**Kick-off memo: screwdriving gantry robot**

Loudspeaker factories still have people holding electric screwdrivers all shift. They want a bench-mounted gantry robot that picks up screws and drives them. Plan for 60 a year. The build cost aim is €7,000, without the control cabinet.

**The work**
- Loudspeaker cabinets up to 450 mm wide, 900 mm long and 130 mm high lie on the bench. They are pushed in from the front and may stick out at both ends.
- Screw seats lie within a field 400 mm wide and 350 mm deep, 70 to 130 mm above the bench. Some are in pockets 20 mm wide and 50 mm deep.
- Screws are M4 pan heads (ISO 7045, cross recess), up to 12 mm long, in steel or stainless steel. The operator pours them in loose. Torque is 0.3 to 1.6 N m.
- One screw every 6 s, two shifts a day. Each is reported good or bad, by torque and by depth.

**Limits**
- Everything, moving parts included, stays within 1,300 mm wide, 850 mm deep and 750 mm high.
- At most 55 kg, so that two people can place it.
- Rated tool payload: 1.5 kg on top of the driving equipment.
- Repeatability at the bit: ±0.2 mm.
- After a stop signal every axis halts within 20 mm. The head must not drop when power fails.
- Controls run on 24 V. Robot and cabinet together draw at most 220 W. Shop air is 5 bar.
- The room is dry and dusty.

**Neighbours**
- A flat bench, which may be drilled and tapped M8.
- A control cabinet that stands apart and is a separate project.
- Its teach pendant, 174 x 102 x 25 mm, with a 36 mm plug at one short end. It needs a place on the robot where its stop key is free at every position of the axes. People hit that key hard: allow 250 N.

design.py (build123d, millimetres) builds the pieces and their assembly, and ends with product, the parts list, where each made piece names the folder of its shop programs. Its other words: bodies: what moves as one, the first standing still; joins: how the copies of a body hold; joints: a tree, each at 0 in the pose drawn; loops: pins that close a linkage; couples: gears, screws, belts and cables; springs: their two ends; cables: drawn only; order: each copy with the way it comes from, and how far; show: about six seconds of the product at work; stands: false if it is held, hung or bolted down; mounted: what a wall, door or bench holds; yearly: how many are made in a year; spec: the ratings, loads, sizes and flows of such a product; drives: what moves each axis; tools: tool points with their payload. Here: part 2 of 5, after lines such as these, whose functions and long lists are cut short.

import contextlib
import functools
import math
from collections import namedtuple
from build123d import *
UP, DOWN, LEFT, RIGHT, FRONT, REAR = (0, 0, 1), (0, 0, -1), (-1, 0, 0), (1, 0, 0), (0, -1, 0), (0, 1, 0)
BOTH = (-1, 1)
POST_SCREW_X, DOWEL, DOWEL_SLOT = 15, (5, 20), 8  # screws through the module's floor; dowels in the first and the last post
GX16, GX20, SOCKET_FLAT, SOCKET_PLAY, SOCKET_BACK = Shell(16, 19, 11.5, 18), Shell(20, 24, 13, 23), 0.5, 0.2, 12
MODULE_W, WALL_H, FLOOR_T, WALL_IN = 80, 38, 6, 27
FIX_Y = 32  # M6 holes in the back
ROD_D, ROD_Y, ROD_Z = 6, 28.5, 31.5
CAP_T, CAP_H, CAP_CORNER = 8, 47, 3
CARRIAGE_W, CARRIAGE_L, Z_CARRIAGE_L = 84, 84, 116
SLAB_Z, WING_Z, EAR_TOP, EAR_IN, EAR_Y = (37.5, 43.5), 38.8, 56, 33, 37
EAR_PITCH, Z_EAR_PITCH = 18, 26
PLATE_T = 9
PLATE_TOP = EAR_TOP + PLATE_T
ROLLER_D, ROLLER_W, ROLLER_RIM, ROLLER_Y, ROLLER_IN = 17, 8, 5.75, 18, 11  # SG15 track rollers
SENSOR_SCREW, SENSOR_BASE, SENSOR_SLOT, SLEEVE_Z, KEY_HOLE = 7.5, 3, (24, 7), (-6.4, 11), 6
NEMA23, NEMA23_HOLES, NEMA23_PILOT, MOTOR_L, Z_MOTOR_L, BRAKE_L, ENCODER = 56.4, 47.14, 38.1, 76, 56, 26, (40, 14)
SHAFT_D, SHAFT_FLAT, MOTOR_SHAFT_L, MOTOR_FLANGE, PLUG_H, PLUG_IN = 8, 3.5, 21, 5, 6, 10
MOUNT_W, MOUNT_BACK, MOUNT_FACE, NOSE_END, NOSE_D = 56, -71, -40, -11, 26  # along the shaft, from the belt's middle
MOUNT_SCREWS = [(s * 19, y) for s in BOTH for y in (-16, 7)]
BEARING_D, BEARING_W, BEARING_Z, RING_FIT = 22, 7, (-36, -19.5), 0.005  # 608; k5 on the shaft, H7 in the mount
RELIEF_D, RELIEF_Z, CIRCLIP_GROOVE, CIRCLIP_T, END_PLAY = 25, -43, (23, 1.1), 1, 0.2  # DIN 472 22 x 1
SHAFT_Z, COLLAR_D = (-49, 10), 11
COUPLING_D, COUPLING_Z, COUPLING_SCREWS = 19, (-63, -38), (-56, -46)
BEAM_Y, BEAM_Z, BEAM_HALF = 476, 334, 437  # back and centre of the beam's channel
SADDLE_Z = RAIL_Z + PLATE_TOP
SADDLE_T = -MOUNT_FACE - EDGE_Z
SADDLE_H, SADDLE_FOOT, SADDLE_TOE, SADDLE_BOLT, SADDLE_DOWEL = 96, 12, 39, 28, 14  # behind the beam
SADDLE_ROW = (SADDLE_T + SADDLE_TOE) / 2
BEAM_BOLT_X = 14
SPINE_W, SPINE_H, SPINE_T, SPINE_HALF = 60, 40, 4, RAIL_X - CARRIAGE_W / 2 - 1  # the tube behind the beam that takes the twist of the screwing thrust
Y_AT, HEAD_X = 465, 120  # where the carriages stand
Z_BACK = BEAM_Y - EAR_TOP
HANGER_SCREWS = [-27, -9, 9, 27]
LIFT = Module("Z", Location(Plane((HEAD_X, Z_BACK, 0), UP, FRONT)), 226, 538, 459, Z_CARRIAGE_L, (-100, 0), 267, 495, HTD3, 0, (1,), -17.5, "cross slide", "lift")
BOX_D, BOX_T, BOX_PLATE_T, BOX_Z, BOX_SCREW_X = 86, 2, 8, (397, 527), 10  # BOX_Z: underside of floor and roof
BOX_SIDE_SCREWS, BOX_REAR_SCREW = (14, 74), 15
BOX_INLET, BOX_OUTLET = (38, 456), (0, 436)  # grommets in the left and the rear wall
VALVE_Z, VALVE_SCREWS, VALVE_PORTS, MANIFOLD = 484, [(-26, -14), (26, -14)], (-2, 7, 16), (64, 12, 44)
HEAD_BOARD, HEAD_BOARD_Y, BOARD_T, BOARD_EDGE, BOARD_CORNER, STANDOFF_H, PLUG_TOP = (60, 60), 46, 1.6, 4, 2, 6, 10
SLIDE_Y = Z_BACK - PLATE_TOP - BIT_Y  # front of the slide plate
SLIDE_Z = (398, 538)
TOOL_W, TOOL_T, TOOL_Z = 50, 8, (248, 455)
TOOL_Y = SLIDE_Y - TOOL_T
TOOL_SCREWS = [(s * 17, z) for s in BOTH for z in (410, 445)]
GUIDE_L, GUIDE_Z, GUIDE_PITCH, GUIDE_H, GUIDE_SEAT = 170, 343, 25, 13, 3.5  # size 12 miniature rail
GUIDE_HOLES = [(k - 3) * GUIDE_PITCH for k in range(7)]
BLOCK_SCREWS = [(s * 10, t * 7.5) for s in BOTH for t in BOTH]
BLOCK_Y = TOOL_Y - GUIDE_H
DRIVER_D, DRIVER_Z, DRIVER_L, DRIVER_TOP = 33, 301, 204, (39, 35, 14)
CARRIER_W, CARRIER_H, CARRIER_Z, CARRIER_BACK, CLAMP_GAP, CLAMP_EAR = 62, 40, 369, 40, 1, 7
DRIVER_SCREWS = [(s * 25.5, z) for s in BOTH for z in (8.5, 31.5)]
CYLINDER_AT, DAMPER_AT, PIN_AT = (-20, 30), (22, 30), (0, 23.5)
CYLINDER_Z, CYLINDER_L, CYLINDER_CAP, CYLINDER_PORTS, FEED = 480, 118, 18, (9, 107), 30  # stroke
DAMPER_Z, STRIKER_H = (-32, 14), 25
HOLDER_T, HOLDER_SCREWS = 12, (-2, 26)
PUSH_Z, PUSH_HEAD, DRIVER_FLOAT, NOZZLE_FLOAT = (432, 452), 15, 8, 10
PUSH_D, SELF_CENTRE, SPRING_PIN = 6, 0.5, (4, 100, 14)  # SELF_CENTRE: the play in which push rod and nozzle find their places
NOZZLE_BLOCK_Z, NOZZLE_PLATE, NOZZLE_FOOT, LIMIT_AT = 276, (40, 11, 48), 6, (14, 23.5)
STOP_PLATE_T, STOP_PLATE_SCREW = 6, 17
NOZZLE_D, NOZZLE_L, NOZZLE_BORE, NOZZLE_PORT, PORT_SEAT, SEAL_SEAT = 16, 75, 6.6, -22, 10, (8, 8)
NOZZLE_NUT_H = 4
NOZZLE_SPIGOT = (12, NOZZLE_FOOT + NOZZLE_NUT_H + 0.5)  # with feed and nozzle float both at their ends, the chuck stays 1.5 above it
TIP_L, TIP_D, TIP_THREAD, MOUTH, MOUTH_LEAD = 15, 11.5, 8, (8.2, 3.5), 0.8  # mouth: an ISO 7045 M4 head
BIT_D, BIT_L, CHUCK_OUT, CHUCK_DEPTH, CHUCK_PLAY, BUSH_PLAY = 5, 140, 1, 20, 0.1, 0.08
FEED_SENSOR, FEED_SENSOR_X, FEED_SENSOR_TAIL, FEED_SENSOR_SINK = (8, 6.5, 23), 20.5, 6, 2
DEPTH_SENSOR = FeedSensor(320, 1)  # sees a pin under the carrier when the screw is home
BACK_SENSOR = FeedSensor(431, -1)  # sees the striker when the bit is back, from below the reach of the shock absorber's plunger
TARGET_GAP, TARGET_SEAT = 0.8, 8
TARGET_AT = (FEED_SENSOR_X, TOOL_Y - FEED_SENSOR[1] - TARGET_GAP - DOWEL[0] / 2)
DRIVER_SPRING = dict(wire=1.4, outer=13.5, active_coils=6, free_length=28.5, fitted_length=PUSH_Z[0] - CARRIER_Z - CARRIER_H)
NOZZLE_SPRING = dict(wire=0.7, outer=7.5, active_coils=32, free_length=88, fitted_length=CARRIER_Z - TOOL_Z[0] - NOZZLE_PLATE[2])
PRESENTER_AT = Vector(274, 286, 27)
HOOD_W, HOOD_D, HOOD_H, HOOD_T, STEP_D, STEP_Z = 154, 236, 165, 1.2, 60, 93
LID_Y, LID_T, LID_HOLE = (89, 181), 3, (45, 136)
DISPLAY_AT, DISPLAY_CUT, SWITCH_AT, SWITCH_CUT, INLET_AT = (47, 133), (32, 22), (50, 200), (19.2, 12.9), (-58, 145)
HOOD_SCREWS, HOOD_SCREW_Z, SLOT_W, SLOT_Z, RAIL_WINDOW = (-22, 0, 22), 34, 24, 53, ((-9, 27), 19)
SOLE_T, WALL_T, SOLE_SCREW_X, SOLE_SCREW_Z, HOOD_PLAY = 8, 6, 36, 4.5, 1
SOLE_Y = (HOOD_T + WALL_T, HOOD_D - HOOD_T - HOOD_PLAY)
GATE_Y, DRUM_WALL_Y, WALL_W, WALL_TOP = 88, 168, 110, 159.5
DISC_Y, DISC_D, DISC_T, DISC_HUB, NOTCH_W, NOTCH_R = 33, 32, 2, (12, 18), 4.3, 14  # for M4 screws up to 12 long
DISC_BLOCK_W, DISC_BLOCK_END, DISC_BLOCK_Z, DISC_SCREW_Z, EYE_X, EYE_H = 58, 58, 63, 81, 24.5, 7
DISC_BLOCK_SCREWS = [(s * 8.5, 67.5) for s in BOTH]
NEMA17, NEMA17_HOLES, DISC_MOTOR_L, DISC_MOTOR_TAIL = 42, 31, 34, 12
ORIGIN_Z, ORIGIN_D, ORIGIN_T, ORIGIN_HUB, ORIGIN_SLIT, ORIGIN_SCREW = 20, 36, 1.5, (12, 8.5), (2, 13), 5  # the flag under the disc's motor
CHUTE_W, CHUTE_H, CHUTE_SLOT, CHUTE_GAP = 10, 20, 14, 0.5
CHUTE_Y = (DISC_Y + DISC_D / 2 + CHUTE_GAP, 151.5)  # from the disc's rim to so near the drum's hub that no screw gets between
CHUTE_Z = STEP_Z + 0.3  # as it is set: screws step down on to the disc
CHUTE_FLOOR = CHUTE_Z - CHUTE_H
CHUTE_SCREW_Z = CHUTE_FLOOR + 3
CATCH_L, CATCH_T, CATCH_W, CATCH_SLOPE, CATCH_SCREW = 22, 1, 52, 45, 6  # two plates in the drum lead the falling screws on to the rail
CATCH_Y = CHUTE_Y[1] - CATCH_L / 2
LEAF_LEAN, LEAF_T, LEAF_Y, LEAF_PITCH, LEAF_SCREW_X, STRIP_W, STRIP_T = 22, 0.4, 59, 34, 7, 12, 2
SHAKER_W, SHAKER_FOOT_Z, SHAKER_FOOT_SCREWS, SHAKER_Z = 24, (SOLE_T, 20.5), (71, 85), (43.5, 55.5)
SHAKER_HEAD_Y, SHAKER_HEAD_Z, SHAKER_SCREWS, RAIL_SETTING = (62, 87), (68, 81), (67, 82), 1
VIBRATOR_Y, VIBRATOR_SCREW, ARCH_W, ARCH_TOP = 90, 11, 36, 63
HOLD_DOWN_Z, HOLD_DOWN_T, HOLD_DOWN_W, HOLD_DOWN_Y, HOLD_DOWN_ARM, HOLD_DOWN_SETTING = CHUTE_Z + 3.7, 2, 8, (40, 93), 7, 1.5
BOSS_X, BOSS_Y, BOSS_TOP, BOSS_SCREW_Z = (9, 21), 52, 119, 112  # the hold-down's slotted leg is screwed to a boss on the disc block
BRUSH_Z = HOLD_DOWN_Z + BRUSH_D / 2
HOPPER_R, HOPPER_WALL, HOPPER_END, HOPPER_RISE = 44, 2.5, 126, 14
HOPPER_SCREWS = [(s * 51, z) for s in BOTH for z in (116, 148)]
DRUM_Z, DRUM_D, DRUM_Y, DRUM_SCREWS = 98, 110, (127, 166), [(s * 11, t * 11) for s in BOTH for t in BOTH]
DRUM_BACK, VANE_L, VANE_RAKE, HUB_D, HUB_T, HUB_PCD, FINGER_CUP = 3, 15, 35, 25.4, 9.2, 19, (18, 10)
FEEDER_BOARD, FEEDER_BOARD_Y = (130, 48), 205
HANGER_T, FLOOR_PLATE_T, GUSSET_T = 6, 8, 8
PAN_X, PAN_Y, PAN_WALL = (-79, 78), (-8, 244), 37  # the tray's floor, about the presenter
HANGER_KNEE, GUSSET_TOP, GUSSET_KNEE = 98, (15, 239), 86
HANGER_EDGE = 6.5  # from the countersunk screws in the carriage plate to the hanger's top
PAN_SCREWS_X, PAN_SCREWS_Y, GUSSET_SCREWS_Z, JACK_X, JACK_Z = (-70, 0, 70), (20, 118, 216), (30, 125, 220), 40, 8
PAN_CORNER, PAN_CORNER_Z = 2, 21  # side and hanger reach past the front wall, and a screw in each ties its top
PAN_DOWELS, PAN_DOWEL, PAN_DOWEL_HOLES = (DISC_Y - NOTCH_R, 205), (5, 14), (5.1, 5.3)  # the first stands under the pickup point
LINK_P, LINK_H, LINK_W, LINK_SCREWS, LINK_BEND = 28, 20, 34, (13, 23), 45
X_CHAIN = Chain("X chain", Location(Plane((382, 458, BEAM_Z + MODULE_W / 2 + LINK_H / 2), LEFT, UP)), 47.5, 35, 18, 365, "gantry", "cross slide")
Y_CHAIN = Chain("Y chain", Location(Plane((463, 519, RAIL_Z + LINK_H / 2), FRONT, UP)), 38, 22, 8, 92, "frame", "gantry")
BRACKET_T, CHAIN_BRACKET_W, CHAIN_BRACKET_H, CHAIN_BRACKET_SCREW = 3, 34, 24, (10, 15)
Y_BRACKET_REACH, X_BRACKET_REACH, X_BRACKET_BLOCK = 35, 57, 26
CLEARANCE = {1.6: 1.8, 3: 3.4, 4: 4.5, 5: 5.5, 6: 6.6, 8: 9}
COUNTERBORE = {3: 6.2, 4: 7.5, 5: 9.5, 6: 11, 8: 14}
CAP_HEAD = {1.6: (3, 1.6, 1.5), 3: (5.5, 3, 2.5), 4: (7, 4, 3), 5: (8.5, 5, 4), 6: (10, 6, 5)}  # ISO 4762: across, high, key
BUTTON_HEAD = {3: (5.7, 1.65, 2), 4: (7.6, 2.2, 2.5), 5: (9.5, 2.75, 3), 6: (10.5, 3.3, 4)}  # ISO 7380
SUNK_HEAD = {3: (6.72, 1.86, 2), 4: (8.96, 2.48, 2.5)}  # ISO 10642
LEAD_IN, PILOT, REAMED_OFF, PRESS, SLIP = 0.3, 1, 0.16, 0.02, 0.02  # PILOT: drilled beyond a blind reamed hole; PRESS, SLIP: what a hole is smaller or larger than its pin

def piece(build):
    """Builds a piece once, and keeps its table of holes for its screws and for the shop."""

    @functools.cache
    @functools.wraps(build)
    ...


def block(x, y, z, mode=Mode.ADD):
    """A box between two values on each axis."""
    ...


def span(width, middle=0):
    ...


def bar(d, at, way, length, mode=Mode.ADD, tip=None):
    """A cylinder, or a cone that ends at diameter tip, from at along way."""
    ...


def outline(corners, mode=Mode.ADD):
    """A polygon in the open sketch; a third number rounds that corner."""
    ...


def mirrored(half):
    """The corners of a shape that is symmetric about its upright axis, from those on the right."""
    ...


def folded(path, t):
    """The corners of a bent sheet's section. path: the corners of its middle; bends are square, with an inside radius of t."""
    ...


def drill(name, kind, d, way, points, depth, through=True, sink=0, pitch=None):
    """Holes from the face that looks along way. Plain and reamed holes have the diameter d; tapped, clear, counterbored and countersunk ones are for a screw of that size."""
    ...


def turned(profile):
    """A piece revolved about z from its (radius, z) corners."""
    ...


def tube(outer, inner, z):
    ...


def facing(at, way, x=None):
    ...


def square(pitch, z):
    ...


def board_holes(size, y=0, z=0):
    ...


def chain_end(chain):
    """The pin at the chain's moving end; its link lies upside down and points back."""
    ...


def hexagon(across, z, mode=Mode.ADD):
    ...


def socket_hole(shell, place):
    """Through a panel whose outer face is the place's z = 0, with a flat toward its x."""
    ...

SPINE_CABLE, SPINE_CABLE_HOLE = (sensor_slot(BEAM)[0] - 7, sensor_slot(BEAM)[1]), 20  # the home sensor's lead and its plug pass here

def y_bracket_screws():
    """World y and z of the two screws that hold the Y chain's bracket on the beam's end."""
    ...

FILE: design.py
LIP_Z, PILOT_DEPTH = BEARING_Z[1] + BEARING_W, 2
GROOVE_Z = (BEARING_Z[0] - END_PLAY - CIRCLIP_GROOVE[1], BEARING_Z[0] - END_PLAY)


@piece
def make_motor_mount():
    """Shaft and bearings slide in as one, up to the lip, and a circlip holds them."""
    with BuildPart() as mount:
        block(span(MOUNT_W), span(MOUNT_W), (MOUNT_BACK, MOUNT_FACE))
        chamfer(mount.edges().filter_by(Axis.Z), 2)
        bar(NOSE_D - 0.05, (0, 0, MOUNT_FACE), UP, NOSE_END - MOUNT_FACE)
        bar(NEMA23_PILOT + 0.05, (0, 0, MOUNT_BACK), UP, PILOT_DEPTH, Mode.SUBTRACT)  # NEMA 23 pilot
        bar(RELIEF_D, (0, 0, MOUNT_BACK), UP, RELIEF_Z - MOUNT_BACK, Mode.SUBTRACT)
        drill("bearings", "reamed", BEARING_D, DOWN, [(0, 0, RELIEF_Z)], LIP_Z - RELIEF_Z, through=False)  # for two 608
        bar(CIRCLIP_GROOVE[0], (0, 0, GROOVE_Z[0]), UP, CIRCLIP_GROOVE[1], Mode.SUBTRACT)
        drill("lip", "plain", BEARING_D - 3, UP, [(0, 0, NOSE_END)], NOSE_END - LIP_Z)
        drill("motor", "tapped", 5, DOWN, square(NEMA23_HOLES, MOUNT_BACK), 10, through=False)
        drill("module", "counterbored", 5, DOWN, [(x, y, MOUNT_BACK) for x, y in MOUNT_SCREWS], MOUNT_FACE - MOUNT_BACK, sink=11)
        drill("key", "plain", 5, RIGHT, [(MOUNT_W / 2, 0, z) for z in COUPLING_SCREWS], (MOUNT_W - BEARING_D) / 2 + 1)
    return mount.part


COLLAR_Z = (BEARING_Z[0] + BEARING_W, BEARING_Z[1])
SHAFT_ROUNDS = [(SHAFT_D - 0.01, SHAFT_Z[0], BEARING_Z[0]), (SHAFT_D + RING_FIT, BEARING_Z[0], COLLAR_Z[0]),  # g6 under coupling and pulley
                (SHAFT_D + RING_FIT, COLLAR_Z[1], LIP_Z), (SHAFT_D - 0.01, LIP_Z, SHAFT_Z[1])]
SHAFT_FLATS, SHAFT_CHAMFER = [(SHAFT_Z[0], COUPLING_SCREWS[1] + 5), span(8)], 0.5


@piece
def make_drive_shaft():
    with BuildPart() as shaft:
        for d, low, high in [*SHAFT_ROUNDS, (COLLAR_D, *COLLAR_Z)]:
            bar(d, (0, 0, low), UP, high - low)
        ends = shaft.edges().filter_by(GeomType.CIRCLE).sort_by(Axis.Z)
        chamfer([ends[0], ends[-1]], SHAFT_CHAMFER)
        for z in SHAFT_FLATS:
            block((SHAFT_FLAT, SHAFT_D), span(SHAFT_D), z, Mode.SUBTRACT)
    return shaft.part


# ======== Gantry ========


@piece
def make_carriage_plate():
    row = BEAM_Y + SADDLE_ROW - Y_AT
    with BuildPart() as plate:
        block((-CARRIAGE_L / 2 - 3, BEAM_Y + SADDLE_TOE - Y_AT), span(CARRIAGE_W), (EAR_TOP, PLATE_TOP))
        drill("ears", "counterbored", 4, UP, [(k * EAR_PITCH, s * EAR_Y, PLATE_TOP) for k in (-2, 0, 2) for s in BOTH], PLATE_T, sink=4.4)
        drill("saddle", "tapped", 6, UP, [(row, k * SADDLE_BOLT, PLATE_TOP) for k in (-1, 0, 1)], PLATE_T)
        drill("dowel", "reamed", 5 - PRESS, UP, [(row, -SADDLE_DOWEL, PLATE_TOP)], PLATE_T)
        drill("hanger", "tapped", 4, REAR, [(x, CARRIAGE_W / 2, EAR_TOP + PLATE_T / 2) for x in HANGER_SCREWS], 10, through=False)
    return plate.part


@piece
def make_saddle():
    centre = BEAM_Z - SADDLE_Z
    with BuildPart() as saddle:
        block(span(CARRIAGE_W), (0, SADDLE_T), (0, SADDLE_H))
        block(span(CARRIAGE_W), (SADDLE_T, SADDLE_TOE), (0, SADDLE_FOOT))
        drill("nose", "reamed", NOSE_D, REAR, [(0, SADDLE_T, centre)], SADDLE_T)
        drill("beam", "counterbored", 6, REAR, [(s * BEAM_BOLT_X, SADDLE_T, centre + t * FIX_Y) for s in BOTH for t in BOTH], SADDLE_T, sink=6.5)
        drill("mount", "tapped", 5, REAR, [(x, SADDLE_T, centre + z) for x, z in MOUNT_SCREWS], 12, through=False)
        drill("foot", "clear", 6, DOWN, [(k * SADDLE_BOLT, SADDLE_ROW, 0) for k in (-1, 0, 1)], SADDLE_FOOT)
        drill("dowel", "reamed", 5, DOWN, [(SADDLE_DOWEL, SADDLE_ROW, 0)], SADDLE_FOOT)  # the saddle turns on it until the beam lies flat
    return saddle.part


Y_BRACKET_PATH = [(Y_BRACKET_REACH, BRACKET_T / 2), (BRACKET_T / 2, BRACKET_T / 2), (BRACKET_T / 2, CHAIN_BRACKET_H)]


def chain_bracket_holes(leg, chain_holes):
    """The chain's moving end hangs under a shelf, whose leg is that thick and stands on x = 0."""
    drill("leg", "clear", 4, RIGHT, [(leg, s * CHAIN_BRACKET_SCREW[0], CHAIN_BRACKET_SCREW[1]) for s in BOTH], leg)
    drill("chain", "tapped", 3, DOWN, [(x, y, 0) for x, y in chain_holes], BRACKET_T)


@piece
def make_y_chain_bracket():
    middle = sum(y for y, z in y_bracket_screws()) / 2
    pin = chain_end(Y_CHAIN).position
    with BuildPart() as bracket:
        with BuildSketch(Plane.XZ):
            outline(folded(Y_BRACKET_PATH, BRACKET_T))
        extrude(amount=CHAIN_BRACKET_W / 2, both=True)
        chain_bracket_holes(BRACKET_T, [(pin.X - BEAM_HALF - CAP_T, pin.Y + y - middle) for y in LINK_SCREWS])
    return bracket.part


@piece
def make_x_chain_bracket():
    with BuildPart() as bracket:
        block((0, X_BRACKET_BLOCK), span(CHAIN_BRACKET_W), (0, CHAIN_BRACKET_H))
        block((X_BRACKET_BLOCK, X_BRACKET_REACH), span(CHAIN_BRACKET_W), (0, BRACKET_T))
        chain_bracket_holes(X_BRACKET_BLOCK, [(HEAD_X - MODULE_W / 2 - chain_end(X_CHAIN).position.X - x, 0) for x in LINK_SCREWS])
    return bracket.part


@piece
def make_box_plate():
    half = MODULE_W / 2 - BOX_T
    with BuildPart() as plate:
        block((-half, half), (0, BOX_D - BOX_T), (0, BOX_PLATE_T))
        chamfer(plate.edges().filter_by(Axis.Z).group_by(Axis.Y)[-1], 2.5)
        drill("board", "tapped", 3, UP, board_holes(HEAD_BOARD, HEAD_BOARD_Y, BOX_PLATE_T), BOX_PLATE_T)
        drill("module", "tapped", 4, FRONT, [(s * BOX_SCREW_X, 0, BOX_PLATE_T / 2) for s in BOTH], 10, through=False)
        for s in BOTH:
            drill("cover", "tapped", 3, (s, 0, 0), [(s * half, y, BOX_PLATE_T / 2) for y in BOX_SIDE_SCREWS], 7, through=False)
        drill("cover", "tapped", 3, REAR, [(BOX_REAR_SCREW, BOX_D - BOX_T, BOX_PLATE_T / 2)], 7, through=False)
    return plate.part


BOX_PATH = [((BOX_T - MODULE_W) / 2, 0), ((BOX_T - MODULE_W) / 2, BOX_D - BOX_T / 2), (MODULE_W / 2, BOX_D - BOX_T / 2)]
BOX_WALL_Z = (BOX_Z[0], LIFT.end - 0.2)


@piece
def make_box_cover():
    """The left and the rear wall: they carry chain, valves and grommets, and stay on."""
    half, pin = MODULE_W / 2, chain_end(X_CHAIN).position
    with BuildPart() as hood:
        with BuildSketch(Plane.XY.offset(BOX_Z[0])):
            outline(folded(BOX_PATH, BOX_T))
        extrude(amount=BOX_WALL_Z[1] - BOX_WALL_Z[0])
        drill("plates", "clear", 3, LEFT, [(-half, y, z + BOX_PLATE_T / 2) for y in BOX_SIDE_SCREWS for z in BOX_Z], BOX_T)
        drill("plates", "clear", 3, REAR, [(BOX_REAR_SCREW, BOX_D, z + BOX_PLATE_T / 2) for z in BOX_Z], BOX_T)
        drill("nuts", "plain", 5.4, RIGHT, [(BOX_T - half, pin.Y - Z_BACK + s * CHAIN_BRACKET_SCREW[0], pin.Z + LINK_H / 2 + CHAIN_BRACKET_SCREW[1]) for s in BOTH], BOX_T)
        drill("nuts", "plain", 5.4, FRONT, [(x, BOX_D - BOX_T, VALVE_Z + z) for x, z in VALVE_SCREWS], BOX_T)
        drill("inlet", "plain", 22, LEFT, [(-half, *BOX_INLET)], BOX_T)
        drill("outlet", "plain", 22, REAR, [(BOX_OUTLET[0], BOX_D, BOX_OUTLET[1])], BOX_T)
    return hood.part


@piece
def make_box_lid():
    """The right wall: it comes off alone, and opens the way to the board and the plugs."""
    half = MODULE_W / 2
    with BuildPart() as lid:
        block((half - BOX_T, half), (0, BOX_D - BOX_T - 0.3), BOX_WALL_Z)
        drill("plates", "clear", 3, RIGHT, [(half, y, z + BOX_PLATE_T / 2) for y in BOX_SIDE_SCREWS for z in BOX_Z], BOX_T)
    return lid.part


# ======== Head ========

HOLDER_Z = CYLINDER_Z - HOLDER_T


@piece
def make_slide_plate():
    ears = [LIFT.at + k * Z_EAR_PITCH for k in range(-2, 3)]
    with BuildPart() as plate:
        block(span(CARRIAGE_W), (SLIDE_Y, SLIDE_Y + PLATE_T), SLIDE_Z)
        chamfer(plate.edges().filter_by(Axis.Y), 2)
        drill("ears", "counterbored", 4, FRONT, [(s * EAR_Y, SLIDE_Y, z) for z in ears for s in BOTH], PLATE_T, sink=4.4)
        drill("spare", "tapped", 3, FRONT, [(s * EAR_Y, SLIDE_Y, z + Z_EAR_PITCH / 2) for z in ears for s in BOTH], PLATE_T)
        drill("spare", "tapped", 5, FRONT, [(s * x, SLIDE_Y, z) for x, z in ((13, 530), (24, 530), (24, 502)) for s in BOTH], PLATE_T)
        drill("tool plate", "tapped", 5, FRONT, [(x, SLIDE_Y, z) for x, z in TOOL_SCREWS], PLATE_T)
        drill("holder", "counterbored", 4, REAR, [(x, SLIDE_Y + PLATE_T, HOLDER_Z + HOLDER_T / 2) for x in HOLDER_SCREWS], PLATE_T, sink=4.4)
    return plate.part


@piece
def make_tool_plate():
    with BuildPart() as plate:
        block(span(TOOL_W), (TOOL_Y, SLIDE_Y), TOOL_Z)
        drill("slide", "counterbored", 5, FRONT, [(x, TOOL_Y, z) for x, z in TOOL_SCREWS], TOOL_T, sink=5)
        drill("rail", "tapped", 3, FRONT, [(0, TOOL_Y, GUIDE_Z + z) for z in GUIDE_HOLES], TOOL_T)
        drill("sensors", "tapped", 3, FRONT, [(FEED_SENSOR_X, TOOL_Y, sensor.z) for sensor in (DEPTH_SENSOR, BACK_SENSOR)], TOOL_T)
        drill("stop", "tapped", 4, DOWN, [(s * STOP_PLATE_SCREW, TOOL_Y + TOOL_T / 2, TOOL_Z[0]) for s in BOTH], 8, through=False)
    return plate.part


@piece
def make_cylinder_holder():
    with BuildPart() as holder:
        with BuildSketch(Plane.XY.offset(HOLDER_Z)):
            outline([(-36, 14, 10), (32, 14, 4), (32, SLIDE_Y), (-36, SLIDE_Y)])
            Circle(22, mode=Mode.SUBTRACT)  # room for the driver
        extrude(amount=HOLDER_T)
        drill("cylinder", "plain", 22.2, UP, [(*CYLINDER_AT, CYLINDER_Z)], HOLDER_T)  # nose M22 x 1.5
        drill("damper", "tapped", 10, UP, [(*DAMPER_AT, CYLINDER_Z)], HOLDER_T, pitch=1)
        drill("slide", "tapped", 4, REAR, [(x, SLIDE_Y, HOLDER_Z + HOLDER_T / 2) for x in HOLDER_SCREWS], 9, through=False)
    return holder.part


@piece
def make_driver_carrier():
    with BuildPart() as carrier:
        with BuildSketch():
            outline(mirrored([(CARRIER_W / 2, CLAMP_GAP / 2), (CARRIER_W / 2, CARRIER_BACK), (14, CARRIER_BACK), (14, BLOCK_Y)]))
            Circle(DRIVER_D / 2, mode=Mode.SUBTRACT)
        extrude(amount=CARRIER_H)
        drill("push rod", "plain", PUSH_D + SELF_CENTRE, UP, [(*CYLINDER_AT, CARRIER_H)], CARRIER_H)
        drill("striker", "tapped", 5, UP, [(*DAMPER_AT, CARRIER_H)], 10, through=False)
        drill("pin", "reamed", SPRING_PIN[0] - PRESS, DOWN, [(*PIN_AT, 0)], SPRING_PIN[2], through=False)
        drill("target", "reamed", DOWEL[0] - PRESS, DOWN, [(*TARGET_AT, 0)], TARGET_SEAT, through=False)
        drill("clamp", "tapped", 4, FRONT, [(x, CLAMP_GAP / 2, z) for x, z in DRIVER_SCREWS], 10, through=False)
        drill("block", "counterbored", 3, FRONT, [(x, 8, CARRIER_H / 2 + z) for x, z in BLOCK_SCREWS], BLOCK_Y - 8, sink=BLOCK_Y - 15)
    return carrier.part


@piece
def make_driver_clamp():
    with BuildPart() as clamp:
        with BuildSketch():
            outline(mirrored([(10, -20.5), (20, -10.5), (20, -CLAMP_EAR), (CARRIER_W / 2, -CLAMP_EAR), (CARRIER_W / 2, -CLAMP_GAP / 2)]))
            Circle(DRIVER_D / 2, mode=Mode.SUBTRACT)
        extrude(amount=CARRIER_H)
        drill("carrier", "clear", 4, FRONT, [(x, -CLAMP_EAR, z) for x, z in DRIVER_SCREWS], CLAMP_EAR - CLAMP_GAP / 2)
    return clamp.part


PUSH_STOP = CARRIER_Z + CARRIER_H + DRIVER_FLOAT
PUSH_ROD_PROFILE = [(0, CARRIER_Z - 9), (2, CARRIER_Z - 9), (2.5, CARRIER_Z - 8.5), (2.5, CARRIER_Z - 1.5), (2, CARRIER_Z - 1.5), (2, CARRIER_Z), (PUSH_D / 2, CARRIER_Z), (PUSH_D / 2, PUSH_STOP), (4.5, PUSH_STOP), (4.5, PUSH_Z[0]),
                    (PUSH_HEAD / 2, PUSH_Z[0]), (PUSH_HEAD / 2, PUSH_Z[1] - 0.5), (PUSH_HEAD / 2 - 0.5, PUSH_Z[1]), (0, PUSH_Z[1])]


@piece
def make_push_rod():
    """Its shoulder ends the driver's float; the nut on its tail lifts the carrier."""
    with BuildPart() as rod:
        add(turned(PUSH_ROD_PROFILE))
        drill("cylinder", "tapped", 10, UP, [(0, 0, PUSH_Z[1])], 13, through=False, pitch=1.25)
    return rod.part


def coil(spring):
    return tube(spring["outer"], spring["outer"] - 2 * spring["wire"], (0, spring["fitted_length"]))


@piece
def make_driver_spring():
    return coil(DRIVER_SPRING)


@piece
def make_nozzle_spring():
    return coil(NOZZLE_SPRING)


@piece
def make_nozzle_bracket():
    width, thick, high = NOZZLE_PLATE
    with BuildPart() as bracket:
        block(span(width), (BLOCK_Y - thick, BLOCK_Y), (0, high))
        with BuildSketch():
            outline(mirrored([(12, -13, 6), (width / 2, BLOCK_Y - thick)]))
        extrude(amount=NOZZLE_FOOT)
        drill("nozzle", "plain", NOZZLE_SPIGOT[0] + SELF_CENTRE, UP, [(0, 0, NOZZLE_FOOT)], NOZZLE_FOOT)
        drill("pin", "plain", 4.5, UP, [(*PIN_AT, high)], high)
        drill("limit", "tapped", 4, DOWN, [(*LIMIT_AT, 0)], 8, through=False)
        drill("block", "counterbored", 3, FRONT, [(x, BLOCK_Y - thick, NOZZLE_BLOCK_Z - TOOL_Z[0] + z) for x, z in BLOCK_SCREWS], thick, sink=4)
    return bracket.part


@piece
def make_stop_plate():
    with BuildPart() as plate:
        block(span(TOOL_W - 6), (BLOCK_Y - NOZZLE_PLATE[1], SLIDE_Y), (-STOP_PLATE_T, 0))
        drill("tool plate", "clear", 4, DOWN, [(s * STOP_PLATE_SCREW, TOOL_Y + TOOL_T / 2, -STOP_PLATE_T) for s in BOTH], STOP_PLATE_T)
        drill("pins", "plain", 5.5, DOWN, [(*at, -STOP_PLATE_T) for at in (PIN_AT, LIMIT_AT)], STOP_PLATE_T)
    return plate.part


R_SPIGOT, PORT_FLAT = NOZZLE_SPIGOT[0] / 2, NOZZLE_D / 2 - 0.8
NOZZLE_PROFILE = [(0, -NOZZLE_L), (NOZZLE_D / 2, -NOZZLE_L), (NOZZLE_D / 2, -0.5), (NOZZLE_D / 2 - 0.5, 0), (R_SPIGOT, 0), (R_SPIGOT, NOZZLE_SPIGOT[1] - 0.7), (R_SPIGOT - 0.7, NOZZLE_SPIGOT[1]), (0, NOZZLE_SPIGOT[1])]


@piece
def make_nozzle_body():
    """The spigot is threaded M12 x 1 for its nut. The narrow gap between bush and bit is the seal: it leaks 2 l/min."""
    with BuildPart() as body:
        add(turned(NOZZLE_PROFILE))
        block(span(NOZZLE_D), (PORT_FLAT, NOZZLE_D), span(PORT_SEAT, NOZZLE_PORT), Mode.SUBTRACT)
        drill("bore", "plain", NOZZLE_BORE, DOWN, [(0, 0, -NOZZLE_L)], NOZZLE_L + NOZZLE_SPIGOT[1])
        drill("tip", "tapped", 12, DOWN, [(0, 0, -NOZZLE_L)], TIP_THREAD + 1, through=False, pitch=1)
        drill("seal", "reamed", SEAL_SEAT[0], UP, [(0, 0, NOZZLE_SPIGOT[1])], SEAL_SEAT[1], through=False)
        drill("vacuum", "tapped", 5, REAR, [(0, PORT_FLAT, NOZZLE_PORT)], PORT_FLAT - 2)
    return body.part


TIP_RELIEF = (5.3, 2)
TIP_PROFILE = [(0, -TIP_L), (TIP_D / 2, -TIP_L), (NOZZLE_D / 2, -2), (NOZZLE_D / 2, 0), (TIP_RELIEF[0], 0), TIP_RELIEF, (6, TIP_RELIEF[1]), (6, TIP_THREAD - 0.7), (5.3, TIP_THREAD), (0, TIP_THREAD)]


@piece
def make_nozzle_tip():
    with BuildPart() as tip:
        add(turned(TIP_PROFILE))
        drill("bore", "plain", NOZZLE_BORE, UP, [(0, 0, TIP_THREAD)], TIP_THREAD + TIP_L)
        drill("mouth", "plain", MOUTH[0], DOWN, [(0, 0, -TIP_L)], MOUTH[1], through=False)
        bar(MOUTH[0] + 2 * MOUTH_LEAD, (0, 0, -TIP_L), UP, MOUTH_LEAD, Mode.SUBTRACT, tip=MOUTH[0])
    return tip.part


# ======== Hanger and tray, about the presenter's origin ========

HANGER_SCREW_Z = SADDLE_Z - PLATE_T / 2 - PRESENTER_AT.Z
HANGER_TOP = HANGER_SCREW_Z + HANGER_EDGE
HANGER_Y = Y_AT - PRESENTER_AT.Y
PAN_MID = -FLOOR_PLATE_T / 2

@piece
def make_hanger_plate():
    front, rear = PAN_Y[0] - HANGER_T - PAN_CORNER, PAN_Y[1] + GUSSET_T
    with BuildPart() as plate:
        with BuildSketch(Plane.YZ.offset(PAN_X[1])):
            outline([(front, -FLOOR_PLATE_T), (rear, -FLOOR_PLATE_T), (rear, GUSSET_TOP[1]), (HANGER_Y + 50, HANGER_TOP), (HANGER_Y - 45, HANGER_TOP), (front, HANGER_KNEE)])
        extrude(amount=HANGER_T)
        outside = PAN_X[1] + HANGER_T
        drill("carriage", "countersunk", 4, LEFT, [(PAN_X[1], HANGER_Y + y, HANGER_SCREW_Z) for y in HANGER_SCREWS], HANGER_T)
        drill("floor", "countersunk", 3, RIGHT, [(outside, y, PAN_MID + 0.5) for y in PAN_SCREWS_Y], HANGER_T)
        drill("gusset", "countersunk", 3, RIGHT, [(outside, PAN_Y[1] + GUSSET_T / 2 - 0.5, z) for z in GUSSET_SCREWS_Z], HANGER_T)
        drill("front", "countersunk", 3, RIGHT, [(outside, PAN_Y[0] - HANGER_T / 2, PAN_CORNER_Z)], HANGER_T)
    return plate.part


@piece
def make_gusset():
    left, right = PAN_X[0] - HANGER_T, PAN_X[1]
    with BuildPart() as gusset:
        with BuildSketch(Plane.XZ.offset(-PAN_Y[1])):
            outline([(left, -FLOOR_PLATE_T), (right, -FLOOR_PLATE_T), (right, GUSSET_TOP[1]), (right - GUSSET_TOP[0], GUSSET_TOP[1]), (left, GUSSET_KNEE)])
        extrude(amount=-GUSSET_T)
        drill("floor", "countersunk", 3, REAR, [(x, PAN_Y[1] + GUSSET_T, PAN_MID + 0.5) for x in PAN_SCREWS_X], GUSSET_T)
        drill("hanger", "tapped", 3, RIGHT, [(right, PAN_Y[1] + GUSSET_T / 2 - 0.5, z) for z in GUSSET_SCREWS_Z], 11, through=False)
    return gusset.part


@piece
def make_tray_floor():
    with BuildPart() as floor:
        block(PAN_X, PAN_Y, (-FLOOR_PLATE_T, 0))
        for x, way in zip(PAN_X, (LEFT, RIGHT)):
            drill("sides", "tapped", 3, way, [(x, y, PAN_MID + 0.5) for y in PAN_SCREWS_Y], 11, through=False)
        for y, way in zip(PAN_Y, (FRONT, REAR)):
            drill("ends", "tapped", 3, way, [(x, y, PAN_MID + 0.5) for x in PAN_SCREWS_X], 11, through=False)
        drill("dowels", "reamed", PAN_DOWEL[0] - PRESS, UP, [(0, y, 0) for y in PAN_DOWELS], FLOOR_PLATE_T)
    return floor.part


@piece
def make_tray_front():
    face = PAN_Y[0] - HANGER_T
    with BuildPart() as wall:
        block(PAN_X, (face, PAN_Y[0]), (-FLOOR_PLATE_T, PAN_WALL - FLOOR_PLATE_T))
        drill("floor", "countersunk", 3, FRONT, [(x, face, PAN_MID + 0.5) for x in PAN_SCREWS_X], HANGER_T)
        drill("jacks", "tapped", 5, FRONT, [(s * JACK_X, face, JACK_Z) for s in BOTH], HANGER_T)
        for x, way in zip(PAN_X, (LEFT, RIGHT)):
            drill("sides", "tapped", 3, way, [(x, face + HANGER_T / 2, PAN_CORNER_Z)], 11, through=False)
    return wall.part


@piece
def make_tray_side():
    face = PAN_X[0] - HANGER_T
    with BuildPart() as wall:
        block((face, PAN_X[0]), (PAN_Y[0] - HANGER_T - PAN_CORNER, PAN_Y[1]), (-FLOOR_PLATE_T, PAN_WALL - FLOOR_PLATE_T))
        drill("floor", "countersunk", 3, LEFT, [(face, y, PAN_MID + 0.5) for y in PAN_SCREWS_Y], HANGER_T)
        drill("front", "countersunk", 3, LEFT, [(face, PAN_Y[0] - HANGER_T / 2, PAN_CORNER_Z)], HANGER_T)
    return wall.part


# ======== Presenter ========

HOOD_IN, SKIN = HOOD_W - 2 * HOOD_T, HOOD_T / 2
HOOD_FRONT_PATH = [(SKIN, 0), (SKIN, STEP_Z - SKIN), (STEP_D + HOOD_T, STEP_Z - SKIN)]
HOOD_FACE_PATH = [(STEP_D + SKIN, STEP_Z), (STEP_D + SKIN, HOOD_H - SKIN), (LID_Y[0], HOOD_H - SKIN)]
HOOD_REAR_PATH = [(HOOD_D - SKIN, 0), (HOOD_D - SKIN, HOOD_H - SKIN), (LID_Y[1], HOOD_H - SKIN)]
HOLD_DOWN_PATH = [(HOLD_DOWN_Y[0], HOLD_DOWN_Z + HOLD_DOWN_T / 2), (BOSS_Y - HOLD_DOWN_T / 2, HOLD_DOWN_Z + HOLD_DOWN_T / 2), (BOSS_Y - HOLD_DOWN_T / 2, BOSS_TOP)]
INLET = facing((INLET_AT[0], HOOD_D, INLET_AT[1]), REAR, RIGHT)


@piece
def make_hood_front():
    with BuildPart() as hood:
        with BuildSketch(Plane.YZ):
            outline(folded(HOOD_FRONT_PATH, HOOD_T))
        extrude(amount=HOOD_IN / 2, both=True)
        block(span(SLOT_W), (0, 10), (SLOT_Z, STEP_Z), Mode.SUBTRACT)
        block(span(DISC_BLOCK_W + 1), (SOLE_Y[0] - 0.4, STEP_D + 2), (STEP_Z - 2, STEP_Z + 3), Mode.SUBTRACT)
        drill("wall", "clear", 3, FRONT, [(x, 0, HOOD_SCREW_Z) for x in HOOD_SCREWS], HOOD_T)
    return hood.part


@piece
def make_hood_face():
    with BuildPart() as hood:
        with BuildSketch(Plane.YZ):
            outline(folded(HOOD_FACE_PATH, HOOD_T))
        extrude(amount=HOOD_IN / 2, both=True)
        block(RAIL_WINDOW[0], span(6, STEP_D), (STEP_Z, STEP_Z + RAIL_WINDOW[1]), Mode.SUBTRACT)
        block(span(DISPLAY_CUT[0], DISPLAY_AT[0]), span(6, STEP_D), span(DISPLAY_CUT[1], DISPLAY_AT[1]), Mode.SUBTRACT)
    return hood.part


@piece
def make_hood_rear():
    with BuildPart() as hood:
        with BuildSketch(Plane.YZ):
            outline(folded(HOOD_REAR_PATH, HOOD_T))
        extrude(amount=HOOD_IN / 2, both=True)
        block(span(SWITCH_CUT[0], SWITCH_AT[0]), span(SWITCH_CUT[1], SWITCH_AT[1]), span(6, HOOD_H), Mode.SUBTRACT)
        socket_hole(GX16, INLET)
        drill("pegs", "plain", COUNTERBORE[3], REAR, [(s * SOLE_SCREW_X, HOOD_D, SOLE_SCREW_Z) for s in BOTH], HOOD_T)  # for the heads of two screws, which hold the hood down without drawing it in
    return hood.part


@piece
def make_hood_side():
    r = 2 * HOOD_T
    with BuildPart() as side:
        with BuildSketch(Plane.YZ):
            outline([(0, 0), (HOOD_D, 0), (HOOD_D, HOOD_H, r), (STEP_D, HOOD_H, r), (STEP_D, STEP_Z), (0, STEP_Z, r)])
        extrude(amount=SKIN, both=True)
    return side.part


@piece
def make_lid():
    with BuildPart() as lid:
        block(span(HOOD_IN - 0.6), (LID_Y[0] + 0.3, LID_Y[1] - 0.3), (HOOD_H - LID_T, HOOD_H))
        drill("finger", "plain", 14, UP, [(*LID_HOLE, HOOD_H)], LID_T)
    return lid.part


@piece
def make_presenter_base():
    with BuildPart() as sole:
        block(span(HOOD_IN - 1), SOLE_Y, (0, SOLE_T))
        drill("board", "tapped", 3, DOWN, board_holes(FEEDER_BOARD, FEEDER_BOARD_Y), SOLE_T)
        for name, y in (("gate wall", GATE_Y), ("drum wall", DRUM_WALL_Y)):
            drill(name, "countersunk", 3, DOWN, [(s * SOLE_SCREW_X, y + WALL_T / 2, 0) for s in BOTH], SOLE_T)
        for y, way in zip(SOLE_Y, (FRONT, REAR)):
            drill("ends", "tapped", 3, way, [(s * SOLE_SCREW_X, y, SOLE_SCREW_Z) for s in BOTH], 11, through=False)
        drill("shaker", "countersunk", 3, DOWN, [(0, y, 0) for y in SHAKER_FOOT_SCREWS], SOLE_T)
        for y, d in zip(PAN_DOWELS, PAN_DOWEL_HOLES):
            drill("dowels", "plain", d, DOWN, [(0, y, 0)], SOLE_T)
    return sole.part


@piece
def make_front_wall():
    top = STEP_Z - 3
    with BuildPart() as wall:
        block(span(2 * JACK_X + 16), (HOOD_T, SOLE_Y[0]), (0, top))
        block(span(13), (0, 10), (DISC_SCREW_Z - 8, top), Mode.SUBTRACT)
        drill("sole", "countersunk", 3, FRONT, [(s * SOLE_SCREW_X, HOOD_T, SOLE_SCREW_Z) for s in BOTH], WALL_T)
        drill("disc block", "countersunk", 3, FRONT, [(x, HOOD_T, z) for x, z in DISC_BLOCK_SCREWS], WALL_T)
        drill("hood", "tapped", 3, FRONT, [(x, HOOD_T, HOOD_SCREW_Z) for x in HOOD_SCREWS], WALL_T)
        drill("sensor", "tapped", 3, REAR, [(s * SENSOR_SCREW, SOLE_Y[0], ORIGIN_Z) for s in BOTH], WALL_T)
    return wall.part


@piece
def make_gate_wall():
    """Its gate passes only screws that hang upright in the rail."""
    rear = GATE_Y + WALL_T
    with BuildPart() as wall:
        block(span(WALL_W), (GATE_Y, rear), (SOLE_T, WALL_TOP))
        block(span(CHUTE_W + 1.6), (GATE_Y, rear), (CHUTE_FLOOR - RAIL_SETTING - CHUTE_GAP, HOLD_DOWN_Z + HOLD_DOWN_T + HOLD_DOWN_SETTING), Mode.SUBTRACT)
        block(span(ARCH_W), (GATE_Y, rear), (SOLE_T, ARCH_TOP), Mode.SUBTRACT)
        drill("hopper", "tapped", 3, REAR, [(x, rear, z) for x, z in HOPPER_SCREWS], WALL_T)
        drill("brush", "plain", 4.2, REAR, [(0, rear, BRUSH_Z)], WALL_T)
        drill("brush motor", "clear", 1.6, REAR, [(s * 4.5, rear, BRUSH_Z) for s in BOTH], WALL_T)
        drill("sole", "tapped", 3, DOWN, [(s * SOLE_SCREW_X, GATE_Y + WALL_T / 2, SOLE_T) for s in BOTH], 9, through=False)
    return wall.part


@piece
def make_drum_wall():
    with BuildPart() as wall:
        with BuildSketch(Plane.XZ.offset(-DRUM_WALL_Y)):
            outline(mirrored([(SOLE_SCREW_X + 8, SOLE_T), (SOLE_SCREW_X + 8, 30), (22, DRUM_Z + 22, 6)]))
        extrude(amount=-WALL_T)
        drill("boss", "plain", 12.2, FRONT, [(0, DRUM_WALL_Y, DRUM_Z)], WALL_T)
        drill("motor", "countersunk", 3, FRONT, [(x, DRUM_WALL_Y, DRUM_Z + z) for x, z in DRUM_SCREWS], WALL_T)
        drill("sole", "tapped", 3, DOWN, [(s * SOLE_SCREW_X, DRUM_WALL_Y + WALL_T / 2, SOLE_T) for s in BOTH], 9, through=False)
    return wall.part


DISC_WELL = 22


@piece
def make_disc_block():
    with BuildPart() as nest:
        block(span(DISC_BLOCK_W), (SOLE_Y[0], DISC_BLOCK_END), (DISC_BLOCK_Z, STEP_Z))
        bar(DISC_D + 0.4, (0, DISC_Y, STEP_Z), DOWN, DISC_WELL, Mode.SUBTRACT)
        block(span(CHUTE_W + 2 * CHUTE_GAP), (DISC_Y, DISC_BLOCK_END), (STEP_Z - DISC_WELL, STEP_Z), Mode.SUBTRACT)
        block(BOSS_X, (BOSS_Y, DISC_BLOCK_END), (STEP_Z, BOSS_TOP))
        high = STEP_Z - DISC_BLOCK_Z
        drill("pilot", "plain", 22.1, UP, [(0, DISC_Y, STEP_Z - DISC_WELL)], high - DISC_WELL)  # NEMA 17 pilot
        drill("motor", "counterbored", 3, UP, [(x, DISC_Y + y, z) for x, y, z in square(NEMA17_HOLES, STEP_Z)], high, sink=3.5)
        drill("eyes", "tapped", 3, UP, [(s * EYE_X, DISC_Y - NOTCH_R, STEP_Z) for s in BOTH], 7, through=False)
        drill("wall", "tapped", 3, FRONT, [(x, SOLE_Y[0], z) for x, z in DISC_BLOCK_SCREWS], 7, through=False)
        drill("hold-down", "tapped", 3, REAR, [(sum(BOSS_X) / 2, DISC_BLOCK_END, BOSS_SCREW_Z)], DISC_BLOCK_END - BOSS_Y)
        drill("key", "plain", 10, FRONT, [(0, SOLE_Y[0], DISC_SCREW_Z)], DISC_Y - DISC_D / 2 - SOLE_Y[0] + 1)
    return nest.part


DISC_PROFILE = [(0, -DISC_HUB[1]), (DISC_HUB[0] / 2, -DISC_HUB[1]), (DISC_HUB[0] / 2, -DISC_T), (DISC_D / 2, -DISC_T), (DISC_D / 2, 0), (0, 0)]


@piece
def make_index_disc():
    """It stops at each slit of the origin flag, with one notch at the rail and the opposite one under the bit. The light barrier only tells whether that one holds a screw."""
    with BuildPart() as disc:
        add(turned(DISC_PROFILE))
        with BuildSketch():
            with PolarLocations(NOTCH_R + 5, 4):
                SlotCenterToCenter(10, NOTCH_W)
        extrude(amount=-DISC_T, mode=Mode.SUBTRACT)
        drill("shaft", "reamed", 5, DOWN, [(0, 0, -DISC_HUB[1])], DISC_HUB[1])
        drill("set screw", "tapped", 3, FRONT, [(0, -DISC_HUB[0] / 2, DISC_SCREW_Z - STEP_Z)], DISC_HUB[0] / 2 - 1.5)
    return disc.part


ORIGIN_PROFILE = [(0, -ORIGIN_HUB[1]), (ORIGIN_HUB[0] / 2, -ORIGIN_HUB[1]), (ORIGIN_HUB[0] / 2, -ORIGIN_T), (ORIGIN_D / 2, -ORIGIN_T), (ORIGIN_D / 2, 0), (0, 0)]


@piece
def make_origin_flag():
    """One slit for each notch of the disc; both sit on flats that lie in line."""
    width, root = ORIGIN_SLIT
    with BuildPart() as flag:
        add(turned(ORIGIN_PROFILE))
        with BuildSketch():
            with PolarLocations(root + 5, 4):
                SlotCenterToCenter(10, width)
        extrude(amount=-ORIGIN_T, mode=Mode.SUBTRACT)
        drill("shaft", "reamed", 5, DOWN, [(0, 0, -ORIGIN_HUB[1])], ORIGIN_HUB[1])
        drill("set screw", "tapped", 3, FRONT, [(0, -ORIGIN_HUB[0] / 2, -ORIGIN_SCREW)], ORIGIN_HUB[0] / 2 - 1.5)
    return flag.part


@piece
def make_feed_rail():
    with BuildPart() as rail:
        block(span(CHUTE_W), CHUTE_Y, (CHUTE_FLOOR, CHUTE_Z))
        block(span(NOTCH_W), CHUTE_Y, (CHUTE_Z - CHUTE_SLOT, CHUTE_Z), Mode.SUBTRACT)
        drill("plates", "tapped", 3, RIGHT, [(CHUTE_W / 2, CATCH_Y + s * CATCH_SCREW, CHUTE_SCREW_Z) for s in BOTH], CHUTE_W)
    return rail.part


CATCH_KNEE = CHUTE_H + 1  # where the inner face turns outward, over the rail's underside
CATCH_WING = (CATCH_W - CHUTE_W) / 2 / math.cos(math.radians(CATCH_SLOPE))


@piece
def make_catch_plate():
    """Its leg lies on the rail's side at x = 0."""
    wing, under = Vector(1, 0).rotate(Axis.Z, CATCH_SLOPE) * CATCH_WING, Vector(0, -CATCH_T).rotate(Axis.Z, CATCH_SLOPE)
    knee = Vector(0, CATCH_KNEE)
    inner = (CATCH_T, CATCH_KNEE - CATCH_T * math.tan(math.radians(90 - CATCH_SLOPE) / 2), CATCH_T)
    with BuildPart() as plate:
        with BuildSketch(Plane.XZ):
            outline([(0, 0), (CATCH_T, 0), inner, tuple(knee + wing + under)[:2], tuple(knee + wing)[:2], (0, CATCH_KNEE, 2 * CATCH_T)])
        extrude(amount=CATCH_L / 2, both=True)
        drill("rail", "clear", 3, RIGHT, [(CATCH_T, s * CATCH_SCREW, CHUTE_SCREW_Z - CHUTE_FLOOR) for s in BOTH], CATCH_T)
    return plate.part


def leaf_y(z):
    """Where the front leaf's seat lies at that height."""
    return LEAF_Y + (z - SOLE_T) * math.tan(math.radians(LEAF_LEAN))


# The seat of each leaf: y runs up its slope, and z out of the seat
LEAF_SEATS = [facing((0, LEAF_Y + k * LEAF_PITCH, SOLE_T), Vector(way).rotate(Axis.X, -LEAF_LEAN), x) for k, (way, x) in enumerate(((FRONT, RIGHT), (REAR, LEFT)))]
STRIP_Y = [(z - SOLE_T) / math.cos(math.radians(LEAF_LEAN)) + s * STRIP_W / 2 for z, s in ((SHAKER_FOOT_Z[1], -1), (SHAKER_Z[0], 1))]


def leaf_holes(y):
    for seat in LEAF_SEATS:
        drill("leaves", "tapped", 3, seat.z_axis.direction, [(seat * Pos(s * LEAF_SCREW_X, y, 0)).position for s in BOTH], 6.5, through=False)


@piece
def make_leaf_spring():
    with BuildPart() as leaf:
        block(span(SHAKER_W), (STRIP_Y[0] - STRIP_W / 2, STRIP_Y[1] + STRIP_W / 2), (0, LEAF_T))
        drill("strips", "clear", 3, UP, [(s * LEAF_SCREW_X, y, LEAF_T) for s in BOTH for y in STRIP_Y], LEAF_T)
    return leaf.part


@piece
def make_leaf_strip():
    with BuildPart() as strip:
        block(span(SHAKER_W), span(STRIP_W), (0, STRIP_T))
        drill("leaf", "clear", 3, UP, [(s * LEAF_SCREW_X, 0, STRIP_T) for s in BOTH], STRIP_T)
    return strip.part


@piece
def make_shaker_foot():
    low, high = SHAKER_FOOT_Z
    with BuildPart() as foot:
        with BuildSketch(Plane.YZ):
            outline([(leaf_y(low), low), (leaf_y(low) + LEAF_PITCH, low), (leaf_y(high) + LEAF_PITCH, high), (leaf_y(high), high)])
        extrude(amount=SHAKER_W / 2, both=True)
        leaf_holes(STRIP_Y[0])
        drill("base", "tapped", 3, DOWN, [(0, y, low) for y in SHAKER_FOOT_SCREWS], high - low)
    return foot.part


SHAKER_GROOVE = (-CHUTE_W / 2, CHUTE_W / 2 + 0.1)


@piece
def make_rail_shaker():
    """Two set screws clamp the rail in its groove, where it is set to the disc in height and along its length."""
    (low, high), (front, rear), (chin, top) = SHAKER_Z, SHAKER_HEAD_Y, SHAKER_HEAD_Z
    with BuildPart() as shaker:
        with BuildSketch(Plane.YZ):
            outline([(leaf_y(low), low), (leaf_y(low) + LEAF_PITCH, low), (leaf_y(high) + LEAF_PITCH, high), (rear, high, 4), (rear, top), (front, top), (front, chin), (leaf_y(high + 4), high + 4, 4)])
        extrude(amount=SHAKER_W / 2, both=True)
        block(SHAKER_GROOVE, SHAKER_HEAD_Y, (CHUTE_FLOOR - RAIL_SETTING, top), Mode.SUBTRACT)
        leaf_holes(STRIP_Y[1])
        drill("rail", "tapped", 4, RIGHT, [(SHAKER_W / 2, y, CHUTE_SCREW_Z) for y in SHAKER_SCREWS], SHAKER_W / 2 - SHAKER_GROOVE[1])
        drill("vibrator", "tapped", 3, DOWN, [(0, VIBRATOR_Y + s * VIBRATOR_SCREW, low) for s in BOTH], 6, through=False)
    return shaker.part


HOLD_DOWN_SLOT = (CLEARANCE[3] + 2 * HOLD_DOWN_SETTING, CLEARANCE[3])


@piece
def make_hold_down():
    """A strip over the screws' heads from the gate to the disc; a slot in its leg sets it to their height."""
    z = (HOLD_DOWN_Z, HOLD_DOWN_Z + HOLD_DOWN_T)
    with BuildPart() as plate:
        with BuildSketch(Plane.YZ.offset(BOSS_X[0])):
            outline(folded(HOLD_DOWN_PATH, HOLD_DOWN_T))
        extrude(amount=BOSS_X[1] - BOSS_X[0])
        block((0, BOSS_X[0]), (HOLD_DOWN_Y[0], HOLD_DOWN_Y[0] + HOLD_DOWN_ARM), z)
        block(span(HOLD_DOWN_W), HOLD_DOWN_Y, z)
        with BuildSketch(Plane.XZ.offset(-BOSS_Y)):
            with Locations((sum(BOSS_X) / 2, BOSS_SCREW_Z)):
                SlotOverall(*HOLD_DOWN_SLOT, rotation=90)
        extrude(amount=HOLD_DOWN_T, mode=Mode.SUBTRACT)
    return plate.part


def trough(y, radius, centre):
    """A U section of the hopper."""
    with BuildSketch(Plane.XZ.offset(-y)) as section:
        with BuildLine():
            Polyline((radius, centre), (radius, WALL_TOP), (-radius, WALL_TOP), (-radius, centre))
            ThreePointArc((-radius, centre), (0, centre - radius), (radius, centre))
        make_face()
    return section.sketch


@piece
def make_hopper():
    """Its floor falls toward the drum; the flange closes the hood under the lid, and has a cup under the lid's finger hole."""
    front, outer, inner_end = GATE_Y + WALL_T, HOPPER_R + HOPPER_WALL, HOPPER_END - HOPPER_WALL
    with BuildPart() as hopper:
        loft([trough(front, outer, DRUM_Z + HOPPER_RISE), trough(HOPPER_END, outer + 0.01, DRUM_Z - 1.2)], ruled=True)
        for s in BOTH:
            block((s * HOPPER_R, s * WALL_W / 2), (front, front + 3), (HOPPER_SCREWS[0][1] - 4, WALL_TOP))
        block(span(HOOD_IN - 1), (LID_Y[0] + 0.5, LID_Y[1] - 0.5), (WALL_TOP, HOOD_H - LID_T))
        bar(FINGER_CUP[0] + 2 * HOPPER_WALL, (*LID_HOLE, HOOD_H - LID_T), DOWN, FINGER_CUP[1] + HOPPER_WALL)
        bar(FINGER_CUP[0], (*LID_HOLE, HOOD_H - LID_T), DOWN, FINGER_CUP[1], Mode.SUBTRACT)
        loft([trough(front, HOPPER_R, DRUM_Z + HOPPER_RISE), trough(inner_end, HOPPER_R, DRUM_Z)], ruled=True, mode=Mode.SUBTRACT)
        block(span(2 * HOPPER_R), (front, inner_end), (WALL_TOP, HOOD_H), Mode.SUBTRACT)
        bar(2 * HOPPER_R - 1, (0, HOPPER_END, DRUM_Z), FRONT, HOPPER_WALL + 0.1, Mode.SUBTRACT)
        drill("wall", "clear", 3, REAR, [(x, front + 3, z) for x, z in HOPPER_SCREWS], 3)
    return hopper.part


def hub_holes(z):
    return [(place.position.X, place.position.Y, z) for place in PolarLocations(HUB_PCD / 2, 3, start_angle=60).local_locations]


@piece
def make_drum():
    """Six vanes, raked forward, carry screws from the bottom to the top and drop them on the rail. z runs from its mouth to the motor."""
    depth, r, wall = DRUM_Y[1] - DRUM_Y[0], DRUM_D / 2, HOPPER_WALL
    with BuildPart() as drum:
        add(turned([(HOPPER_R + 1, 0), (r, 0), (r, depth), (3.5, depth), (3.5, depth - DRUM_BACK), (r - wall, depth - DRUM_BACK), (r - wall, wall), (HOPPER_R + 1, wall)]))
        with BuildSketch(Plane.XY.offset(wall)):
            with PolarLocations(r - wall / 2, 6), Locations(Rot(0, 0, VANE_RAKE)):
                Rectangle(VANE_L, wall, align=(Align.MAX, Align.CENTER))
        extrude(amount=depth - wall - 1)
        drill("hub", "countersunk", 3, UP, hub_holes(depth), DRUM_BACK)
    return drum.part


def bare_board(size):
    with BuildPart() as board:
        block(span(size[0]), span(size[1]), (0, BOARD_T))
        fillet(board.edges().filter_by(Axis.Z), BOARD_CORNER)
        drill("standoffs", "plain", 3.2, UP, board_holes(size, z=BOARD_T), BOARD_T)
    return board.part


@piece
def make_head_board():
    return bare_board(HEAD_BOARD)


@piece
def make_feeder_board():
    return bare_board(FEEDER_BOARD)


# ======== Standard parts ========


def shank(d, length, top=0):
    return [(0, -length), (0.38 * d, -length), (d / 2, 0.12 * d - length), (d / 2, top)]


def make_cap_screw(d, length):
    across, high, key = CAP_HEAD[d]
    with BuildPart() as screw:
        add(turned([*shank(d, length), (across / 2, 0), (across / 2, 0.9 * high), (across / 2 - 0.1 * high, high), (0, high)]))
        hexagon(key, (0.45 * high, high), Mode.SUBTRACT)
    return screw.part


def make_button_screw(d, length):
    across, high, key = BUTTON_HEAD[d]
    with BuildPart() as screw:
        add(turned([*shank(d, length), (across / 2, 0), (across / 2, 0.15 * high), (0.4 * across, 0.65 * high, high), (0.65 * key, high), (0, high)]))
        hexagon(key, (0.35 * high, high), Mode.SUBTRACT)
    return screw.part


def make_countersunk_screw(d, length):
    across, high, key = SUNK_HEAD[d]
    with BuildPart() as screw:
        add(turned([*shank(d, length, -high), (across / 2, 0), (0, 0)]))
        hexagon(key, (-0.7 * high, 0), Mode.SUBTRACT)
    return screw.part


def make_set_screw(d, length):
    with BuildPart() as screw:
        add(turned([*shank(d, length), (0, 0)]))
        hexagon(d / 2, (-0.39 * length, 0), Mode.SUBTRACT)
    return screw.part


def make_pin(d, length):
    return turned([(0, 0), (0.4 * d, 0), (d / 2, 0.1 * d), (d / 2, length - 0.1 * d), (0.4 * d, length), (0, length)])


def nut(d, across, high):
    with BuildPart() as body:
        hexagon(across, (0, high))
        add(turned([(d / 2, 0), (across / 2, 0), (0.6 * across, 0.06 * across), (0.6 * across, high - 0.06 * across), (across / 2, high), (d / 2, high)]), mode=Mode.INTERSECT)
    return body.part


def make_washer():
    return tube(10, 5.3, (0, 1))


def make_roller_washer():
    return tube(15, 5.3, (0, SLAB_Z[0] - ROD_Z - ROLLER_W / 2))


def make_bore_circlip():
    outer, lug, gap = CIRCLIP_GROOVE[0] / 2, 4.2, 5.1
    with BuildPart() as ring:
        with BuildSketch():
            Circle(outer)
            with Locations((0, -0.5)):
                Circle(outer - 2, mode=Mode.SUBTRACT)
            with Locations((0, -outer)):
                Rectangle(gap + 8, 2 * lug + 1)
                Rectangle(gap, 2 * outer, mode=Mode.SUBTRACT)
            Circle(outer, mode=Mode.INTERSECT)
            with Locations(*[(s * (gap / 2 + 2), 3 - outer) for s in BOTH]):
                Circle(1, mode=Mode.SUBTRACT)
        extrude(amount=CIRCLIP_T)
    return ring.part


def make_lock_nut():
    with BuildPart() as body:
        add(nut(5, 8, 4.7))
        add(turned([(2.5, 4.7), (3.75, 4.7), (3.2, 6.2), (2.5, 6.2)]))
    return body.part


def make_rod_nut():
    return nut(10, 16, 5)


def make_damper_nut():
    return nut(10, 16, 5)


def make_nozzle_nut():
    return nut(12, 17, NOZZLE_NUT_H)


def make_cylinder_nut():
    return nut(22, 27, 7)


def make_socket_nut():
    return nut(GX16.thread, GX16.nut, 2.5)


def make_large_socket_nut():
    return nut(GX20.thread, GX20.nut, 3)


def make_clinch_nut():
    return turned([(2, -0.9), (2.7, -0.9), (2.7, 0), (3.95, 0), (3.95, 2), (2, 2)])


def standoff(d, across, high, stud):
    with BuildPart() as spacer:
        hexagon(across, (0, high))
        bar(d, (0, 0, 0), DOWN, stud)
        bar(d, (0, 0, high), DOWN, stud - 1, Mode.SUBTRACT)
    return spacer.part


def make_standoff():
    return standoff(3, 5.5, STANDOFF_H, 6)


def make_striker():
    return standoff(5, 8, STRIKER_H, 8)


def make_limit_screw():
    shoulder = STOP_PLATE_T + NOZZLE_FLOAT
    with BuildPart() as screw:
        add(turned([*shank(4, shoulder + 6.5, -shoulder), (2.49, -shoulder), (2.49, 0), (4.5, 0), (4.5, 4), (0, 4)]))
        hexagon(2.5, (1.5, 4), Mode.SUBTRACT)
    return screw.part


def make_bearing_inner_ring():
    return tube(12.5, SHAFT_D, (0, BEARING_W))


def make_bearing_outer_ring():
    return tube(BEARING_D, 13, (0, BEARING_W))


def make_bush():
    return tube(SEAL_SEAT[0] + 0.04, BIT_D + BUSH_PLAY, (-SEAL_SEAT[1], 0))


def grommet(hole, bore, panel):
    """The panel's outer face is z = 0."""
    lip, r = hole / 2 + 1.5, hole / 2
    return turned([(bore / 2, -panel - 2), (lip, -panel - 2, 1), (lip, -panel), (r, -panel), (r, 0), (lip, 0), (lip, 2, 1), (bore / 2, 2)])


def make_box_grommet():
    return grommet(22, 18, BOX_T)


def make_spine_grommet():
    return grommet(SPINE_CABLE_HOLE, 12, SPINE_T)


def make_spring_pin():
    return make_pin(*SPRING_PIN[:2])
